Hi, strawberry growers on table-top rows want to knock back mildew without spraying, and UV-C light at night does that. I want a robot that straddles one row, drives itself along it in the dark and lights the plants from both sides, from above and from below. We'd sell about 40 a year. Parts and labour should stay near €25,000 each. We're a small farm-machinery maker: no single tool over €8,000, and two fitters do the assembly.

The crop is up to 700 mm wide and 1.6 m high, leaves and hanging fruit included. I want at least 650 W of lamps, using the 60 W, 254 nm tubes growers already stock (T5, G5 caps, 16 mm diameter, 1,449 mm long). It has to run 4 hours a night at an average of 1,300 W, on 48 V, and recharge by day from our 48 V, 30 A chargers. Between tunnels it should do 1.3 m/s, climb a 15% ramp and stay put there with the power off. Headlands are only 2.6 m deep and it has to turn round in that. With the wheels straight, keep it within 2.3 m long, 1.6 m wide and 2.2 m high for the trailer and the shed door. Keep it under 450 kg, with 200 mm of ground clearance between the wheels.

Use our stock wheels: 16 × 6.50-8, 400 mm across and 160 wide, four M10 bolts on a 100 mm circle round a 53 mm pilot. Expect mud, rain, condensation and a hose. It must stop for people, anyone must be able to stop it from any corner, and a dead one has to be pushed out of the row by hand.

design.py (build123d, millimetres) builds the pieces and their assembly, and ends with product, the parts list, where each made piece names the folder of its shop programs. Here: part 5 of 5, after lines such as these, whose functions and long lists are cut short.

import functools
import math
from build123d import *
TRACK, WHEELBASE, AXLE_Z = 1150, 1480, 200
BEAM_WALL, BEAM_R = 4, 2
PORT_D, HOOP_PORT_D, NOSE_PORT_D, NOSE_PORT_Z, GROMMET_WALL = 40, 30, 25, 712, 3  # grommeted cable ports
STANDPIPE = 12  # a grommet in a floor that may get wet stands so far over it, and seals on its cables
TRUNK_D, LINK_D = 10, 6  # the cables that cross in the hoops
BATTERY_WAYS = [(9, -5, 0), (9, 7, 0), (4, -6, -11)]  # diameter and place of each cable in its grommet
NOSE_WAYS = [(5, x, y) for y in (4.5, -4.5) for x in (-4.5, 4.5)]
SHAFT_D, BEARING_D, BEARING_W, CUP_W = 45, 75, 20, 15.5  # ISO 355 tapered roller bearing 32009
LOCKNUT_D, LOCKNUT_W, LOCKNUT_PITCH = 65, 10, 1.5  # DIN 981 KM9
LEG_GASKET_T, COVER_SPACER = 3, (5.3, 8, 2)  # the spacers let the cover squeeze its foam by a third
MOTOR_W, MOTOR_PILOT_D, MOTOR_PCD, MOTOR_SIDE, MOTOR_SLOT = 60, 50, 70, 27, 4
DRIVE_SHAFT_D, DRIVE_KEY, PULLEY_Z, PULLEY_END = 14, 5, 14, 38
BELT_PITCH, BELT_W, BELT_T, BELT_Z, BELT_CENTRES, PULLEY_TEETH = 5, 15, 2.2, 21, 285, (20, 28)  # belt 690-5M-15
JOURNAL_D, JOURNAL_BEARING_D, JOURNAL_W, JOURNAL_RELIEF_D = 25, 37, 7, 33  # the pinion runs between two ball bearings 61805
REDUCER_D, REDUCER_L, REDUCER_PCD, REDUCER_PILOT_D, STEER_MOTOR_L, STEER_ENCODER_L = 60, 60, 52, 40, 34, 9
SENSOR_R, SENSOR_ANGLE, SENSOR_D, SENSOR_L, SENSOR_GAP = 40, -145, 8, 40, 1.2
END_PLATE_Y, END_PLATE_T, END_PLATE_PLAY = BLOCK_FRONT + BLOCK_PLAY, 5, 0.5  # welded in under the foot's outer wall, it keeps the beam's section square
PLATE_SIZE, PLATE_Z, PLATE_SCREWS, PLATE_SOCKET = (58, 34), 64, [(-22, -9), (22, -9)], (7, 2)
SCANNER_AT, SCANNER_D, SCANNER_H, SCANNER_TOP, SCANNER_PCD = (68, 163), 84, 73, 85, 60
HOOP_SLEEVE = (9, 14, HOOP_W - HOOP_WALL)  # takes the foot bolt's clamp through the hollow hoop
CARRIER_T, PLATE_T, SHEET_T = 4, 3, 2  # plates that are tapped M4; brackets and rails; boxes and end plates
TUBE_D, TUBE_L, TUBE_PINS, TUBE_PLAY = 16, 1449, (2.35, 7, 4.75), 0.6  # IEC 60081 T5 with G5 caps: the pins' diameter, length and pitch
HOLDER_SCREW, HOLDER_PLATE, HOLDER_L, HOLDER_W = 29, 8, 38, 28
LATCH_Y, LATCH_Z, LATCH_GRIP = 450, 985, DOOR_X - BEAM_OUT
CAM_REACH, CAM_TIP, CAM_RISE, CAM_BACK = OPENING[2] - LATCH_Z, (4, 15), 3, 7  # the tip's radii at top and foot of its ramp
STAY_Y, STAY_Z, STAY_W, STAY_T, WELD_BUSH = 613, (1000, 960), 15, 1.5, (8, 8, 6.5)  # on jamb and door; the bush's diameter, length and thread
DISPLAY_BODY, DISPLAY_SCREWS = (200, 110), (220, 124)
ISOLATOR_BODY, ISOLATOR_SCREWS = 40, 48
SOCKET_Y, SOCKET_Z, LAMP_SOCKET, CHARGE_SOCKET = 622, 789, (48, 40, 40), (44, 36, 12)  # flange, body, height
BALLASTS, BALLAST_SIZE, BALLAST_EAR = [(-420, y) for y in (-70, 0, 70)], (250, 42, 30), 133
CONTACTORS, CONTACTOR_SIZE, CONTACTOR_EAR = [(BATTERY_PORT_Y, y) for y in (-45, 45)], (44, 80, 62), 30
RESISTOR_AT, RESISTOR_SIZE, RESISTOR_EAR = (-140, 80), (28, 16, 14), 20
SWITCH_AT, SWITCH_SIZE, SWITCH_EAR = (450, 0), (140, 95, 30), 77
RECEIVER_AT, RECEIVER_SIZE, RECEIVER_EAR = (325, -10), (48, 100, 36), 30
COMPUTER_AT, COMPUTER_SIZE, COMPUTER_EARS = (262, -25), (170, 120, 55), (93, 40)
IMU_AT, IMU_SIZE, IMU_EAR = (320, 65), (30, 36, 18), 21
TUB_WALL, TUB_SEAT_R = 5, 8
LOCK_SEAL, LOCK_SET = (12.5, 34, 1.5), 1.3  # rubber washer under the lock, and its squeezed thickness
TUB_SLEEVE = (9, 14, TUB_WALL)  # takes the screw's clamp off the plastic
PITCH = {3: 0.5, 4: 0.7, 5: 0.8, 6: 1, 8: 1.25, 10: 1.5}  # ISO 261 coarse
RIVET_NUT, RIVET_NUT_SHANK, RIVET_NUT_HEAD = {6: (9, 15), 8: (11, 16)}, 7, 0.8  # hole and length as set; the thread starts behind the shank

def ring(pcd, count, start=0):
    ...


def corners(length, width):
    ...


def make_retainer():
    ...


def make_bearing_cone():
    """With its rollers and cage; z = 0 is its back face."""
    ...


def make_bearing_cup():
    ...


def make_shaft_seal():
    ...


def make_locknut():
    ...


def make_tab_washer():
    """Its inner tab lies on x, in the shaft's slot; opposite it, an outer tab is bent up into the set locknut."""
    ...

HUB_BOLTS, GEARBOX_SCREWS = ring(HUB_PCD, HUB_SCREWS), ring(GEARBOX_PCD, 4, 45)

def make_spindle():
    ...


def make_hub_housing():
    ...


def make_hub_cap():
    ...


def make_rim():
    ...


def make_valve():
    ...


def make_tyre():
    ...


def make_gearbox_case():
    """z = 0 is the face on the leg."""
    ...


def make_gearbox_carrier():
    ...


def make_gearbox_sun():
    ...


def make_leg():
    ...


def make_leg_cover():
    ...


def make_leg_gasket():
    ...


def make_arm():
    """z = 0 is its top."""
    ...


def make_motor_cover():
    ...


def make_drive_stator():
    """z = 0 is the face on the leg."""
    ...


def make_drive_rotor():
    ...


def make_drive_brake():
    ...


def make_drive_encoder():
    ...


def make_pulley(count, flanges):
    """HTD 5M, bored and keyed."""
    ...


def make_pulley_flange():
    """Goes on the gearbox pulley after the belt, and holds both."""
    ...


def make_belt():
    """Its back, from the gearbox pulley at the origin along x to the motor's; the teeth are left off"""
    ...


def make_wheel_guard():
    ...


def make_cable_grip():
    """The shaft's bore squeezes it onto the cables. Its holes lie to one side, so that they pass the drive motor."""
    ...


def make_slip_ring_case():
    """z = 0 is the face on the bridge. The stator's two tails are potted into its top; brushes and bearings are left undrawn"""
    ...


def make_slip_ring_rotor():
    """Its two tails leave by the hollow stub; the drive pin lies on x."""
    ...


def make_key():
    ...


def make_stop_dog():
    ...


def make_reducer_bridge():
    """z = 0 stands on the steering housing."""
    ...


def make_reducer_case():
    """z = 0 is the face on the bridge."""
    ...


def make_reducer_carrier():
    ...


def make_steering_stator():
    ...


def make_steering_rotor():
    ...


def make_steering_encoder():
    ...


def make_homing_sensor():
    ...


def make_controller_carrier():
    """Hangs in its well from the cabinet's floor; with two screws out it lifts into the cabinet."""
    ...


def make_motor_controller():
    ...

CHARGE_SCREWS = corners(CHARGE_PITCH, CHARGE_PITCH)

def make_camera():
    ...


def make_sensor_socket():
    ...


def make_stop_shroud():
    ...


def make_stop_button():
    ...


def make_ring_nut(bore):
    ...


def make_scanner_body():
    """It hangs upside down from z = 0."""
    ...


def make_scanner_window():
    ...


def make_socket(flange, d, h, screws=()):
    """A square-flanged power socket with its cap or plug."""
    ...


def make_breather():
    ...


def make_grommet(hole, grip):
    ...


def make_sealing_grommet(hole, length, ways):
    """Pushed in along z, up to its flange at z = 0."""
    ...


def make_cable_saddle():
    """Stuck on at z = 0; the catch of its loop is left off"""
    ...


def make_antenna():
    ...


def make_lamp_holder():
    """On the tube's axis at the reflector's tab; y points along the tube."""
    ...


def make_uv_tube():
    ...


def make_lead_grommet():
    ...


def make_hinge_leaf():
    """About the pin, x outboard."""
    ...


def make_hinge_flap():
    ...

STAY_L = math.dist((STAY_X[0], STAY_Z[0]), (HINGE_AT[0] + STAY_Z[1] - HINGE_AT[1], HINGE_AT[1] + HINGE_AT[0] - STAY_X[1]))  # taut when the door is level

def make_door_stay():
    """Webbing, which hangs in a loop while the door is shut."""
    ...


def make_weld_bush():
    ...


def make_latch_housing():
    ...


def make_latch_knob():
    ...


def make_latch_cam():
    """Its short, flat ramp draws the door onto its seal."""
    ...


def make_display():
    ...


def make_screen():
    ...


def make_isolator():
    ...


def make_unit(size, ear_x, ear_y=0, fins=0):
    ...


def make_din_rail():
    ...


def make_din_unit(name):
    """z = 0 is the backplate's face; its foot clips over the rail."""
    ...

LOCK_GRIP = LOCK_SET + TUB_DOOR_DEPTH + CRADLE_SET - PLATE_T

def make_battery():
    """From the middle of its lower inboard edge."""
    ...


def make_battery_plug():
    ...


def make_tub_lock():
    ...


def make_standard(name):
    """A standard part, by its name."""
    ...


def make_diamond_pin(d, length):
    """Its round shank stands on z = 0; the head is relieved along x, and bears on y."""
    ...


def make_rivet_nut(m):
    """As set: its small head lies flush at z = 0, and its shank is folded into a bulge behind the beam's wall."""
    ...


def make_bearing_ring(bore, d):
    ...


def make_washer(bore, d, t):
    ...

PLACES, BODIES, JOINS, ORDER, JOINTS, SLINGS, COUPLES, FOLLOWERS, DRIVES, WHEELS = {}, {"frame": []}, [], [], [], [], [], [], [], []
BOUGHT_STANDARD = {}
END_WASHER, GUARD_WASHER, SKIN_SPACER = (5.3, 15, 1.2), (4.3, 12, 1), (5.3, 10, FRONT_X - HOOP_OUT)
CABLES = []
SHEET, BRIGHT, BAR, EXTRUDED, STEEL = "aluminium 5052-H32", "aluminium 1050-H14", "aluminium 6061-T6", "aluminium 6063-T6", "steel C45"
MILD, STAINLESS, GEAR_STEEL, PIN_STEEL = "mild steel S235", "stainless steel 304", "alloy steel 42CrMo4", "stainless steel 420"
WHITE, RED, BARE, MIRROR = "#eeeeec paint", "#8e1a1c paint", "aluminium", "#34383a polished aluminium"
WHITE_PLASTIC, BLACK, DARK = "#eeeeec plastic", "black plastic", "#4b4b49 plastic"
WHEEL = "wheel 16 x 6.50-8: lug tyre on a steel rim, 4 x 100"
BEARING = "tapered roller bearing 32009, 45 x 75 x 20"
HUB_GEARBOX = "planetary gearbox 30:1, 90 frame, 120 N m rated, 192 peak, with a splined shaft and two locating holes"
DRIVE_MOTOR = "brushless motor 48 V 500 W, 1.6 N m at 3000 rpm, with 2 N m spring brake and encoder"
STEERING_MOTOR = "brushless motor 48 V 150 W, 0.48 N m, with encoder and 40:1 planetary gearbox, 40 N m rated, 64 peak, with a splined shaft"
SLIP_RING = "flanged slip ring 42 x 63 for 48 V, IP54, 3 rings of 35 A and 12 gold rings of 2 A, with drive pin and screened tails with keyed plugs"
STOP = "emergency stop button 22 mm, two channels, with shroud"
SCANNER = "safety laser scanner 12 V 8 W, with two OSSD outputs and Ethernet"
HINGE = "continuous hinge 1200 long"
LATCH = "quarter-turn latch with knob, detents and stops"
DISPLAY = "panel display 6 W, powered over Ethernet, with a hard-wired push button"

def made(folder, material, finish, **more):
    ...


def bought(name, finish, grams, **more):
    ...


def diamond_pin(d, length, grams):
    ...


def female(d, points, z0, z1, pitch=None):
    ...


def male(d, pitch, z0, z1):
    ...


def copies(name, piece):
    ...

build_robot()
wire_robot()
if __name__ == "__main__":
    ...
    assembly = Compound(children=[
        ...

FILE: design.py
        *copies("Stop dog", make_stop_dog()),  # Stop dog
        *copies("Reducer bridge", make_reducer_bridge()),  # Reducer bridge
        *copies("Controller carrier", make_controller_carrier()),  # Controller carrier
        *copies("Bearing retainer", make_retainer()),  # Bearing retainer
        *copies("Arm", make_arm()),  # Arm
        *copies("Motor cover", make_motor_cover()),  # Motor cover
        *copies("Leg", make_leg()),  # Leg
        *copies("Leg gasket", make_leg_gasket()),  # Leg gasket
        *copies("Leg cover", make_leg_cover()),  # Leg cover
        *copies("Pulley flange", make_pulley_flange()),  # Pulley flange
        *copies("Hub housing", make_hub_housing()),  # Hub housing
        *copies("Wheel spindle", make_spindle()),  # Wheel spindle
        *copies("Hub cap", make_hub_cap()),  # Hub cap
        *copies("Wheel guard", make_wheel_guard()),  # Wheel guard
        *copies("Tyre", make_tyre()),  # Tyre
        *copies("Rim", make_rim()),  # Rim
        *copies("Valve", make_valve()),  # Valve
        *copies("Bearing cup", make_bearing_cup()),  # Bearing cup
        *copies("Bearing cone", make_bearing_cone()),  # Bearing cone
        *copies("Shaft seal", make_shaft_seal()),  # Shaft seal
        *copies("Locknut", make_locknut()),  # Locknut
        *copies("Tab washer", make_tab_washer()),  # Tab washer
        *copies("Gear key", make_key()),  # Gear key
        *copies("Pinion bearing outer", make_bearing_ring(29.3, JOURNAL_BEARING_D)),  # Pinion bearing outer
        *copies("Pinion bearing inner", make_bearing_ring(JOURNAL_D, 28.8)),  # Pinion bearing inner
        *copies("Hub gearbox case", make_gearbox_case()),  # Hub gearbox case
        *copies("Hub gearbox carrier", make_gearbox_carrier()),  # Hub gearbox carrier
        *copies("Hub gearbox sun", make_gearbox_sun()),  # Hub gearbox sun
        *copies("Drive stator", make_drive_stator()),  # Drive stator
        *copies("Drive rotor", make_drive_rotor()),  # Drive rotor
        *copies("Drive brake", make_drive_brake()),  # Drive brake
        *copies("Drive encoder", make_drive_encoder()),  # Drive encoder
        *copies("Motor pulley", make_pulley(PULLEY_TEETH[0], 2)),  # Motor pulley
        *copies("Gearbox pulley", make_pulley(PULLEY_TEETH[1], 1)),  # Gearbox pulley
        *copies("Belt", make_belt()),  # Belt
        *copies("Steering gearbox case", make_reducer_case()),  # Steering gearbox case
        *copies("Steering gearbox carrier", make_reducer_carrier()),  # Steering gearbox carrier
        *copies("Steering stator", make_steering_stator()),  # Steering stator
        *copies("Steering rotor", make_steering_rotor()),  # Steering rotor
        *copies("Steering encoder", make_steering_encoder()),  # Steering encoder
        *copies("Homing sensor", make_homing_sensor()),  # Homing sensor
        *copies("Motor controller", make_motor_controller()),  # Motor controller
        *copies("Battery", make_battery()),  # Battery
        *copies("Battery plug", make_battery_plug()),  # Battery plug
        *copies("Charge socket", make_socket(*CHARGE_SOCKET, CHARGE_SCREWS)),  # Charge socket
        *copies("Lamp socket", make_socket(*LAMP_SOCKET)),  # Lamp socket
        *copies("Sensor socket", make_sensor_socket()),  # Sensor socket
        *copies("Breather", make_breather()),  # Breather
        *copies("Grommet", make_grommet(PORT_D, BEAM_WALL + SHEET_T)),  # Grommet
        *copies("Long grommet", make_sealing_grommet(PORT_D, PLATE_T + TUB_WALL + BEAM_WALL + STANDPIPE, BATTERY_WAYS)),  # Long grommet
        *copies("Hoop grommet", make_sealing_grommet(HOOP_PORT_D, BEAM_WALL + STANDPIPE, [(TRUNK_D, 0, 0)])),  # Hoop grommet
        *copies("Link grommet", make_sealing_grommet(HOOP_PORT_D, BEAM_WALL + STANDPIPE, [(LINK_D, 0, 0)])),  # Link grommet
        *copies("Nose grommet", make_sealing_grommet(NOSE_PORT_D, END_PLATE_T + 2, NOSE_WAYS)),  # Nose grommet
        *copies("Slip ring case", make_slip_ring_case()),  # Slip ring case
        *copies("Slip ring rotor", make_slip_ring_rotor()),  # Slip ring rotor
        *copies("Cable grip", make_cable_grip()),  # Cable grip
        *copies("Cable saddle", make_cable_saddle()),  # Cable saddle
        *copies("Lead grommet", make_lead_grommet()),  # Lead grommet
        *copies("Camera", make_camera()),  # Camera
        *copies("Stop shroud", make_stop_shroud()),  # Stop shroud
        *copies("Stop button", make_stop_button()),  # Stop button
        *copies("Ring nut M22", make_ring_nut(22)),  # Ring nut M22
        *copies("Ring nut M24", make_ring_nut(24)),  # Ring nut M24
        *copies("Scanner body", make_scanner_body()),  # Scanner body
        *copies("Scanner window", make_scanner_window()),  # Scanner window
        *copies("Antenna", make_antenna()),  # Antenna
        *copies("UV tube", make_uv_tube()),  # UV tube
        *copies("Lamp holder", make_lamp_holder()),  # Lamp holder
        *copies("Ballast", make_unit(BALLAST_SIZE, BALLAST_EAR)),  # Ballast
        *copies("Contactor", make_unit(CONTACTOR_SIZE, CONTACTOR_EAR)),  # Contactor
        *copies("Stop receiver", make_unit(RECEIVER_SIZE, RECEIVER_EAR)),  # Stop receiver
        *copies("Network switch", make_unit(SWITCH_SIZE, SWITCH_EAR)),  # Network switch
        *copies("Precharge resistor", make_unit(RESISTOR_SIZE, RESISTOR_EAR)),  # Precharge resistor
        *copies("Computer", make_unit(COMPUTER_SIZE, *COMPUTER_EARS, fins=14)),  # Computer
        *copies("Inertial unit", make_unit(IMU_SIZE, IMU_EAR)),  # Inertial unit
        *copies("DIN rail", make_din_rail()),  # DIN rail
        *copies("Fuse block", make_din_unit("Fuse block")),  # Fuse block
        *copies("Lamp relay", make_din_unit("Lamp relay")),  # Lamp relay
        *copies("Brake release", make_din_unit("Brake release")),  # Brake release
        *copies("Signal block", make_din_unit("Signal block")),  # Signal block
        *copies("Converter", make_din_unit("Converter")),  # Converter
        *copies("Safety relay", make_din_unit("Safety relay")),  # Safety relay
        *copies("Router", make_din_unit("Router")),  # Router
        *copies("Hinge leaf", make_hinge_leaf()),  # Hinge leaf
        *copies("Hinge flap", make_hinge_flap()),  # Hinge flap
        *copies("Latch housing", make_latch_housing()),  # Latch housing
        *copies("Latch knob", make_latch_knob()),  # Latch knob
        *copies("Latch cam", make_latch_cam()),  # Latch cam
        *copies("Display", make_display()),  # Display
        *copies("Screen", make_screen()),  # Screen
        *copies("Main switch", make_isolator()),  # Main switch
        *copies("Tub lock", make_tub_lock()),  # Tub lock
        *copies("Lock seal", make_washer(*LOCK_SEAL)),  # Lock seal
        *copies("End washer", make_washer(*END_WASHER)),  # End washer
        *copies("Skin spacer", make_washer(*SKIN_SPACER)),  # Skin spacer
        *copies("Guard washer", make_washer(*GUARD_WASHER)),  # Guard washer
        *copies("Cover spacer", make_washer(*COVER_SPACER)),  # Cover spacer
        *copies("Hoop sleeve", make_washer(*HOOP_SLEEVE)),  # Hoop sleeve
        *copies("Tub sleeve", make_washer(*TUB_SLEEVE)),  # Tub sleeve
        *copies("Diamond pin 4x12", make_diamond_pin(4, 12)),  # Diamond pin 4x12
        *copies("Diamond pin 6x16", make_diamond_pin(6, 16)),  # Diamond pin 6x16
        *copies("Diamond pin 6x20", make_diamond_pin(6, 20)),  # Diamond pin 6x20
        *copies("Rivet nut M6", make_rivet_nut(6)),  # Rivet nut M6
        *copies("Rivet nut M8", make_rivet_nut(8)),  # Rivet nut M8
        *copies("Weld bush", make_weld_bush()),  # Weld bush
        *copies("Door stay", make_door_stay()),  # Door stay
        *copies("Button screw M4x6", make_standard("ISO7380 M4x6")),  # Button screw M4x6
        *copies("Button screw M4x8", make_standard("ISO7380 M4x8")),  # Button screw M4x8
        *copies("Button screw M4x10", make_standard("ISO7380 M4x10")),  # Button screw M4x10
        *copies("Button screw M4x12", make_standard("ISO7380 M4x12")),  # Button screw M4x12
        *copies("Button screw M4x16", make_standard("ISO7380 M4x16")),  # Button screw M4x16
        *copies("Button screw M5x6", make_standard("ISO7380 M5x6")),  # Button screw M5x6
        *copies("Button screw M5x8", make_standard("ISO7380 M5x8")),  # Button screw M5x8
        *copies("Button screw M5x10", make_standard("ISO7380 M5x10")),  # Button screw M5x10
        *copies("Button screw M5x12", make_standard("ISO7380 M5x12")),  # Button screw M5x12
        *copies("Button screw M5x16", make_standard("ISO7380 M5x16")),  # Button screw M5x16
        *copies("Button screw M6x12", make_standard("ISO7380 M6x12")),  # Button screw M6x12
        *copies("Button screw M6x16", make_standard("ISO7380 M6x16")),  # Button screw M6x16
        *copies("Cap screw M3x6", make_standard("ISO4762 M3x6")),  # Cap screw M3x6
        *copies("Cap screw M4x6", make_standard("ISO4762 M4x6")),  # Cap screw M4x6
        *copies("Cap screw M4x12", make_standard("ISO4762 M4x12")),  # Cap screw M4x12
        *copies("Cap screw M5x10", make_standard("ISO4762 M5x10")),  # Cap screw M5x10
        *copies("Cap screw M5x12", make_standard("ISO4762 M5x12")),  # Cap screw M5x12
        *copies("Cap screw M5x20", make_standard("ISO4762 M5x20")),  # Cap screw M5x20
        *copies("Cap screw M5x55", make_standard("ISO4762 M5x55")),  # Cap screw M5x55
        *copies("Cap screw M6x12", make_standard("ISO4762 M6x12")),  # Cap screw M6x12
        *copies("Cap screw M6x20", make_standard("ISO4762 M6x20")),  # Cap screw M6x20
        *copies("Cap screw M8x25", make_standard("ISO4762 M8x25")),  # Cap screw M8x25
        *copies("Cap screw M8x30", make_standard("ISO4762 M8x30")),  # Cap screw M8x30
        *copies("Cap screw M8x55", make_standard("ISO4762 M8x55")),  # Cap screw M8x55
        *copies("Cap screw M8x90", make_standard("ISO4762 M8x90")),  # Cap screw M8x90
        *copies("Cap screw M10x30", make_standard("ISO4762 M10x30")),  # Cap screw M10x30
        *copies("Clinch nut M4", make_standard("CLINCH M4")),  # Clinch nut M4
        *copies("Clinch nut M5", make_standard("CLINCH M5")),  # Clinch nut M5
        *copies("Clinch nut M6", make_standard("CLINCH M6")),  # Clinch nut M6
        *copies("Countersunk screw M5x16", make_standard("ISO10642 M5x16")),  # Countersunk screw M5x16
        *copies("Countersunk screw M8x20", make_standard("ISO10642 M8x20")),  # Countersunk screw M8x20
        *copies("Dowel 4x12", make_standard("ISO2338 4x12")),  # Dowel 4x12
        *copies("Dowel 6x16", make_standard("ISO2338 6x16")),  # Dowel 6x16
        *copies("Dowel 6x20", make_standard("ISO2338 6x20")),  # Dowel 6x20
        *copies("O-ring 28x2.5", make_standard("ORING 28x2.5")),  # O-ring 28x2.5
        *copies("Standoff M3x10", make_standard("STANDOFF M3x10")),  # Standoff M3x10
        *copies("Standoff M5x8", make_standard("STANDOFF M5x8")),  # Standoff M5x8
        *copies("Tapping screw 2.9x9.5", make_standard("TAPPING 2.9x9.5")),  # Tapping screw 2.9x9.5
        *copies("Thin nut M8x1", make_standard("ISO4035 M8x1")),  # Thin nut M8x1
        *copies("Washer M6", make_standard("ISO7089 M6")),  # Washer M6
        *copies("Washer M8", make_standard("ISO7089 M8")),  # Washer M8
        *copies("Wheel bolt M10x16", make_standard("ISO4017 M10x16")),  # Wheel bolt M10x16
    ])
    holder_threads = [{"male": False, "d": 4, "pitch": PITCH[4], "from": [x, 0, 0], "to": [x, HOLDER_PLATE, 0]} for x in (-HOLDER_SCREW, HOLDER_SCREW)]
    steer = lambda *angles: {f"{corner} steering": angle for corner, angle in zip(("front left", "front right", "rear left", "rear right"), angles)}
    on_the_spot = round(math.degrees(math.atan2(WHEELBASE, TRACK)))
    product = {
        "name": "Row-straddling UV-C crop robot",
        "yearly": 40,
        "pieces": {
            "Beam": made("beam", EXTRUDED, WHITE),
            "Right-hand foot": made("right_hand_foot", EXTRUDED, WHITE),
            "Left-hand foot": made("left_hand_foot", EXTRUDED, WHITE),
            "Beam end plate": made("beam_end_plate", SHEET, WHITE),
            "Foot packer": made("foot_packer", BAR, WHITE),
            "Foot shim": made("foot_shim", STAINLESS, "stainless steel"),
            "Hoop": made("hoop", "steel S355", WHITE),
            "Rail": made("rail", SHEET, BARE),
            "Liner": made("liner", SHEET, "#c4c4c0 paint"),
            "Side skin": made("side_skin", SHEET, WHITE),
            "Shoulder skin": made("shoulder_skin", SHEET, WHITE),
            "Roof skin": made("roof_skin", SHEET, WHITE),
            "Wall reflector": made("wall_reflector", SHEET, MIRROR),
            "Twin reflector": made("twin_reflector", SHEET, MIRROR),
            "Lower reflector": made("lower_reflector", SHEET, MIRROR),
            "Wall end plate": made("wall_end_plate", SHEET, WHITE),
            "Twin end plate": made("twin_end_plate", SHEET, "#1b2a6b paint"),
            "Right-hand sector": made("right_hand_sector", SHEET, WHITE),
            "Left-hand sector": made("left_hand_sector", SHEET, WHITE),
            "Cabinet": made("cabinet", SHEET, WHITE),
            "Cabinet front": made("cabinet_front", SHEET, WHITE),
            "Mirror": made("mirror", BRIGHT, MIRROR),
            "Backplate": made("backplate", SHEET, BARE),
            "Control door": made("control_door", SHEET, WHITE),
            "Cabinet door": made("cabinet_door", SHEET, WHITE),
            "Door seal": made("door_seal", "foam", "black foam"),
            "Power board": made("power_board", "FR4", "green plastic"),
            "Battery tub": made("battery_tub", "HDPE", WHITE_PLASTIC),
            "Battery cradle": made("battery_cradle", SHEET, BARE),
            "Cradle cheek": made("cradle_cheek", SHEET, BARE),
            "Lock bar": made("lock_bar", SHEET, BARE),
            "Tub door": made("tub_door", "ASA", WHITE_PLASTIC),
            "Tub seal": made("tub_seal", "foam", "black foam"),
            "Tub door frame": made("tub_door_frame", STAINLESS, "stainless steel"),
            "Nose": made("nose", "ASA", WHITE),
            "Nose bracket": made("nose_bracket", SHEET, BARE),
            "Bezel": made("bezel", SHEET, RED),
            "Window": made("window", "acrylic", "#2b2f30 plastic"),
            "Port plate": made("port_plate", SHEET, RED, threads=female(16, [PLATE_SOCKET], 0, PLATE_T, 1.5)),
            "Scanner bracket": made("scanner_bracket", MILD, "dark grey paint"),
            "Steering housing": made("steering_housing", BAR, WHITE),
            "Shear bush": made("shear_bush", STAINLESS, "stainless steel"),
            "Steering shaft": made("steering_shaft", STEEL, "zinc steel"),
            "Steering gear": made("steering_gear", GEAR_STEEL, "steel"),
            "Steering pinion": made("steering_pinion", GEAR_STEEL, "steel"),
            "Homing target": made("homing_target", MILD, "zinc steel"),
            "Stop dog": made("stop_dog", MILD, "zinc steel"),
            "Reducer bridge": made("reducer_bridge", BAR, BARE),
            "Controller carrier": made("controller_carrier", SHEET, BARE),
            "Bearing retainer": made("bearing_retainer", BAR, BARE),
            "Arm": made("arm", BAR, WHITE),
            "Motor cover": made("motor_cover", BAR, RED),
            "Leg": made("leg", BAR, WHITE),
            "Leg gasket": made("leg_gasket", "foam", "grey foam"),
            "Leg cover": made("leg_cover", SHEET, WHITE),
            "Pulley flange": made("pulley_flange", STAINLESS, "stainless steel"),
            "Hub housing": made("hub_housing", BAR, WHITE),
            "Wheel spindle": made("wheel_spindle", STEEL, "zinc steel"),
            "Hub cap": made("hub_cap", "acetal (POM)", "grey plastic"),
            "Wheel guard": made("wheel_guard", "ASA", WHITE_PLASTIC),
            "Tyre": bought(WHEEL, "black rubber", 4600, material="rubber"),
            "Rim": bought(WHEEL, "#b3171b paint", 2600, material="steel"),
            "Valve": bought(WHEEL, "black rubber", 10),
            "Bearing cup": bought(BEARING, "steel", 120),
            "Bearing cone": bought(BEARING, "steel", 220),
            "Shaft seal": bought("radial shaft seal with dust lip DIN 3760 AS 55 x 68 x 8", "black rubber", 18, material="rubber NBR"),
            "Locknut": bought("locknut DIN 981 KM9, M45 x 1.5", "steel", 120, threads=female(SHAFT_D, [(0, 0)], 0, LOCKNUT_W, LOCKNUT_PITCH)),
            "Tab washer": bought("tab washer DIN 5406 MB9", "steel", 15),
            "Gear key": bought("parallel key DIN 6885 B 8 x 7 x 25", "steel", 11),
            "Pinion bearing outer": {"bought": "BEARING 6805", "finish": "steel"},
            "Pinion bearing inner": {"bought": "BEARING 6805", "finish": "steel"},
            "Hub gearbox case": bought(HUB_GEARBOX, "steel", 1700, threads=female(6, GEARBOX_SCREWS, 0, -12)),
            "Hub gearbox carrier": bought(HUB_GEARBOX, "steel", 700),
            "Hub gearbox sun": bought(HUB_GEARBOX, "steel", 110, threads=female(5, [(0, 0)], PULLEY_END - 0.5, PULLEY_END - 13)),
            "Drive stator": bought(DRIVE_MOTOR, "black paint", 1300, threads=female(5, ring(MOTOR_PCD, 4, 45), 0, -12)),
            "Drive rotor": bought(DRIVE_MOTOR, "steel", 520, threads=female(5, [(0, 0)], PULLEY_END - 0.5, PULLEY_END - 13)),
            "Drive brake": bought(DRIVE_MOTOR, "steel", 380),
            "Drive encoder": bought(DRIVE_MOTOR, BLACK, 90),
            "Motor pulley": bought("toothed pulley HTD 20-5M-15, bored 14 with keyway", "steel", 90),
            "Gearbox pulley": bought("toothed pulley HTD 28-5M-15 with one flange, bored 14 with keyway", "steel", 180),
            "Belt": bought("toothed belt HTD 690-5M-15", "black rubber", 40, material="rubber CR"),
            "Steering gearbox case": bought(STEERING_MOTOR, "steel", 620, threads=female(5, ring(REDUCER_PCD, 4, 45), 0, 10)),
            "Steering gearbox carrier": bought(STEERING_MOTOR, "steel", 340),
            "Steering stator": bought(STEERING_MOTOR, "black paint", 380),
            "Steering rotor": bought(STEERING_MOTOR, "steel", 190),
            "Steering encoder": bought(STEERING_MOTOR, BLACK, 40),
            "Homing sensor": bought("inductive proximity sensor M8 x 1, 12 V, range 2", "steel", 15, threads=male(SENSOR_D, 1, 0, SENSOR_L)),
            "Motor controller": bought("two-channel brushless motor controller 48 V 2 x 40 A with isolated CAN, safe torque off, 12 V logic supply and brake output", "black paint", 420),
            "Battery": bought("LiFePO4 battery pack 48 V 70 Ah with protection, fuse and thermistors", "dark grey paint", 35000),
            "Battery plug": bought("two-pole battery plug 120 A with data contacts", "grey plastic", 90),
            "Charge socket": bought("flanged charge socket 48 V 30 A with cap", BLACK, 60),
            "Lamp socket": bought("four-pole panel socket with plug, M24 x 1.5", BLACK, 70, threads=male(24, 1.5, 0, -16)),
            "Sensor socket": bought("M12 sensor socket, twelve-pole, M16 x 1.5", BLACK, 20, threads=male(16, 1.5, 0, -8)),
            "Breather": bought("vent and drain plug M12 x 1.5", BLACK, 3, threads=male(12, 1.5, 0, -BEAM_WALL)),
            "Grommet": bought("push-in cable bush for a 40 hole, grip 6", "black rubber", 5, material="rubber EPDM"),
            "Long grommet": bought("slit sealing grommet for a 40 hole, 24 long, for cables of 9, 9 and 4", "black rubber", 34, material="rubber EPDM"),
            "Hoop grommet": bought("slit sealing grommet for a 30 hole, 16 long, for a cable of 10", "black rubber", 14, material="rubber EPDM"),
            "Link grommet": bought("slit sealing grommet for a 30 hole, 16 long, for a cable of 6", "black rubber", 15, material="rubber EPDM"),
            "Nose grommet": bought("slit sealing grommet for a 25 hole, for up to four leads of 5, with a blanking pin", "black rubber", 5, material="rubber EPDM"),
            "Slip ring case": bought(SLIP_RING, BARE, 150),
            "Slip ring rotor": bought(SLIP_RING, "stainless steel", 70),
            "Cable grip": bought("slit clamping insert for a 25 bore, 15 long, for cables of 8 and 6", "black rubber", 7, material="rubber EPDM"),
            "Cable saddle": bought("self-adhesive locking wire saddle 56 x 12", WHITE_PLASTIC, 4),
            "Lead grommet": bought("sealing cable entry grommet for six leads of 5", "black rubber", 8, material="rubber EPDM"),
            "Camera": bought("sealed colour camera 2 W, powered over Ethernet", "#55605f plastic", 60),
            "Stop shroud": bought(STOP, "#e6c619 plastic", 50, threads=male(22, 1.5, 0, -12)),
            "Stop button": bought(STOP, "#b3171b plastic", 20),
            "Ring nut M22": bought("panel ring nut M22 x 1.5", BLACK, 3, threads=female(22, [(0, 0)], 0, 5, 1.5)),
            "Ring nut M24": bought("panel ring nut M24 x 1.5", BLACK, 3, threads=female(24, [(0, 0)], 0, 5, 1.5)),
            "Scanner body": bought(SCANNER, "#a9abad paint", 520, threads=female(4, ring(SCANNER_PCD, 4, 45), 0, -10)),
            "Scanner window": bought(SCANNER, BLACK, 30),
            "Antenna": bought("roof antenna for satellite positioning and two radios, M22 x 1.5", WHITE_PLASTIC, 160, threads=male(22, 1.5, 0, -18)),
            "UV tube": bought(f"UV-C lamp T5 60 W, 254 nm, G5 caps, {TUBE_D} x {TUBE_L}", "#2f7f7c glass", 150, material="glass"),
            "Lamp holder": bought("sealed clip-in G5 lamp holder with sprung contacts", "#4a4638 plastic", 40, threads=holder_threads),
            "Ballast": bought("electronic ballast 48 V for 2 x 60 W", BARE, 520),
            "Contactor": bought("contactor 48 V 100 A with mirror contact, coil 12 V 3 W", BLACK, 430),
            "Stop receiver": bought("radio emergency stop receiver 12 V 2 W, two channels", "yellow plastic", 200),
            "Network switch": bought("eight-port Ethernet switch 12 V 6 W, with power over Ethernet", "dark grey paint", 480),
            "Precharge resistor": bought("aluminium-housed resistor 100 ohm 25 W", "#b08d3c paint", 14),
            "Computer": bought("fanless computer 12 V 40 W", "black paint", 1400),
            "Inertial unit": bought("inertial sensor 5 V", "orange paint", 40),
            "DIN rail": bought("top-hat rail EN 60715 35 x 7.5", "zinc steel", 105),
            "Fuse block": bought("rail fuse and distribution block 48 V 100 A, two buses and a return, eight ways", "grey plastic", 320),
            "Lamp relay": bought("rail relay 48 V 20 A, coil 12 V", "grey plastic", 160),
            "Brake release": bought("rail key switch with two positively opening contacts, and force-guided relay 48 V 6 A, coil 12 V", "grey plastic", 110),
            "Signal block": bought("rail terminal block for signals, three tiers, 48 ways, and four ways with blade fuses for 12 V", "grey plastic", 260),
            "Converter": bought("isolated rail DC converter 48 V to 12 V 120 W with remote switching", "blue plastic", 510),
            "Safety relay": bought("configurable safety relay 12 V, twenty inputs and six safe outputs", "yellow plastic", 280),
            "Router": bought("rail router with satellite receiver 12 V 8 W", "dark grey paint", 350),
            "Hinge leaf": bought(HINGE, WHITE, 260),
            "Hinge flap": bought(HINGE, WHITE, 210),
            "Latch housing": bought(LATCH, DARK, 35, threads=male(22, 1.5, 0, -14)),
            "Latch knob": bought(LATCH, DARK, 40, threads=female(5, [(0, 0)], 0.2 - LATCH_GRIP - CAM_BACK, 12.2 - LATCH_GRIP - CAM_BACK)),
            "Latch cam": bought(f"ramped cam for a quarter-turn latch, {CAM_REACH + CAM_TIP[1]} long", "zinc steel", 28),
            "Display": bought(DISPLAY, DARK, 630, threads=female(4, corners(*DISPLAY_SCREWS), 0, 5.2)),
            "Screen": bought(DISPLAY, "#e4e6e6 plastic", 45),
            "Main switch": bought("two-pole rotary main switch 48 V 25 A for door mounting", DARK, 170, threads=female(4, corners(ISOLATOR_SCREWS, ISOLATOR_SCREWS), 0, 7)),
            "Tub lock": bought("triangle-key screw lock M6", BLACK, 35, threads=male(6, 1, -LOCK_GRIP, -LOCK_GRIP - 9)),
            "Lock seal": bought("self-adhesive rubber washer 12.5 x 34 x 1.5", "black rubber", 1.5, material="rubber EPDM"),
            "End washer": bought("large washer ISO 7093 M5", "steel", 1.5),
            "Skin spacer": bought("spacer 5.3 x 10 x 6", BARE, 1),
            "Guard washer": bought("large washer ISO 7093 M4", "steel", 0.8),
            "Cover spacer": bought("spacer 5.3 x 8 x 2", BARE, 0.2),
            "Hoop sleeve": bought("spacer 9 x 14 x 61", "stainless steel", 44),
            "Tub sleeve": bought("spacer 9 x 14 x 5", "stainless steel", 3.6),
            "Diamond pin 4x12": diamond_pin(4, 12, 1),
            "Diamond pin 6x16": diamond_pin(6, 16, 2.9),
            "Diamond pin 6x20": diamond_pin(6, 20, 3.7),
            "Rivet nut M6": bought("rivet nut M6 with a small head", "stainless steel", 3.5, threads=female(6, [(0, 0)], -RIVET_NUT_SHANK, -RIVET_NUT[6][1]), set=True),
            "Rivet nut M8": bought("rivet nut M8 with a small head", "stainless steel", 5, threads=female(8, [(0, 0)], -RIVET_NUT_SHANK, -RIVET_NUT[8][1]), set=True),
            "Weld bush": bought("stud-welding bush M5, 8 x 8", BARE, 0.7, material=SHEET, threads=female(5, [(0, 0)], WELD_BUSH[1], WELD_BUSH[1] - WELD_BUSH[2])),
            "Door stay": bought(f"webbing stay 15 x 1.5, {STAY_L:.0f} between its eyelets", "black fabric", 8, material="fabric"),
            **BOUGHT_STANDARD,
        },
        "bodies": BODIES,
        "joins": JOINS,
        "joints": JOINTS,
        "slings": SLINGS,
        "couples": COUPLES,
        "followers": FOLLOWERS,
        "drives": DRIVES,
        "rolls": {"along": [0, -1, 0], "wheels": WHEELS},
        # 48 V, 100 A a side; the two packs are never joined. Pack, with its own fuse -> plug -> 16 mm2 cores -> two contactors in series -> the fuse block's switched bus.
        #   The first closes alone and charges the controllers through 100 ohm across the second, which follows after 3 s. The packs report on CAN by their thin leads.
        #   A lead from ahead of the contactors feeds the block's standing bus: charge socket (30 A), converter (5 A) and brake release (2 A). The charger stays in the shed.
        #   Switched bus -> orange trunk (40 A) -> each corner's controller. Channel 1: drive motor (11 A, 33 A peak) and its brake by the thick cable down the steering
        #   shaft, Hall sensors and encoder by the thin one. Channel 2: steering motor (4 A, 12 A peak), its encoder and the homing sensor, each by a lead of its own.
        #   Both cables of channel 1 pass the slip ring: the phases on its three 35 A rings; on the gold ones the brake (2), the screens (1), which lie between power and signals,
        #   the Hall sensors (3), the encoder's two differential pairs (4) and their 5 V supply (2). If a brake ring opens, the brake falls in.
        #   Brake release, one in each cabinet: standing bus -> its key -> its relay -> the orange trunks' third core -> that side's brakes, so that the robot can be pushed.
        #   Switched bus -> lamp relay (9 A) -> three ballasts -> a four-core lead to each tube's first holder, and on to its second.
        # 12 V, 10 A a side, with a common return: the main switch feeds the left converter, and switches the right one through the 25-core trunk in the rear hoop.
        #   Left: power board -> coils, and signal block -> safety relay and stop receiver. Right: computer (which gives the inertial unit 5 V), router and signal block.
        #   Each signal block feeds its network switch, its scanner and, by the violet cables, the controllers' logic, which so keeps its count through a stop.
        #   All that it feeds passes one of its four fuses: scanner and sensor sockets (1 A), network switch (2 A), controllers' logic (2 A), and stop circuit, display and trunk (2 A).
        # Stop circuit, two channels throughout: four buttons in series, each scanner's two OSSD outputs and the radio stop -> signal blocks -> safety relay. Its safe outputs
        #   feed the coils of the first contactors, of the second ones and of the lamp relays, and the controllers' safe torque off by the violet cables; the brakes fall in.
        #   It starts again only by the button on the display, and only if all four mirror contacts have closed. The power board reads its state and switches the coils'
        #   returns; they open when the computer's heartbeat fails for 0.2 s, or the board's own watchdog trips.
        #   Each brake release's key opens two contacts in the stop circuit, by the black six-core lead (left: to the safety relay; right: signal block and trunk), so that
        #   the robot can neither drive nor light its lamps while a key is turned. The key alone lifts no brake: a fifth safe output feeds both release relays, whose
        #   contacts are read back, only with both keys turned and all four contactors open, while the display's button is held, for 30 s at most. A stop button,
        #   the radio stop or the main switch drops them at once, and all four brakes fall in. If the packs are flat, the chargers feed the standing buses.
        # CAN: computer -> right signal block -> trunk -> left signal block -> power board; a violet cable to each controller and pack.
        # Ethernet, green: on each side two cameras and a scanner -> network switch; a link in the front hoop joins the two. Left: display. Right: computer and router.
        # Steering: at power-up each wheel turns, at rated torque and a tenth of its speed, toward the homing target's edge, which is straight ahead; if it was pushed past 180 degrees it meets the stop and turns back.
        #   The computer sets all four angles for one turning centre, and stops the drives if a wheel strays more than 2 degrees from its own.
        "cables": CABLES,
        "order": ORDER,
        "show": [
            {"light": True, "seconds": 0.5},
            {"move": {"roll": 900}, "seconds": 2, "steady": True},
            {"move": steer(-on_the_spot, on_the_spot, on_the_spot, -on_the_spot), "seconds": 0.8},
            {"move": steer(90, 90, 90, 90), "seconds": 1.2},
            {"move": steer(-90, -90, -90, -90), "seconds": 1.5},
            {"move": steer(0, 0, 0, 0), "seconds": 0.8},
            {"move": {"roll": 0}, "seconds": 2, "steady": True},
        ],
        "spec": {"grams": 390000, "volts": 48, "watts": 1300, "run_hours": 4},
    }
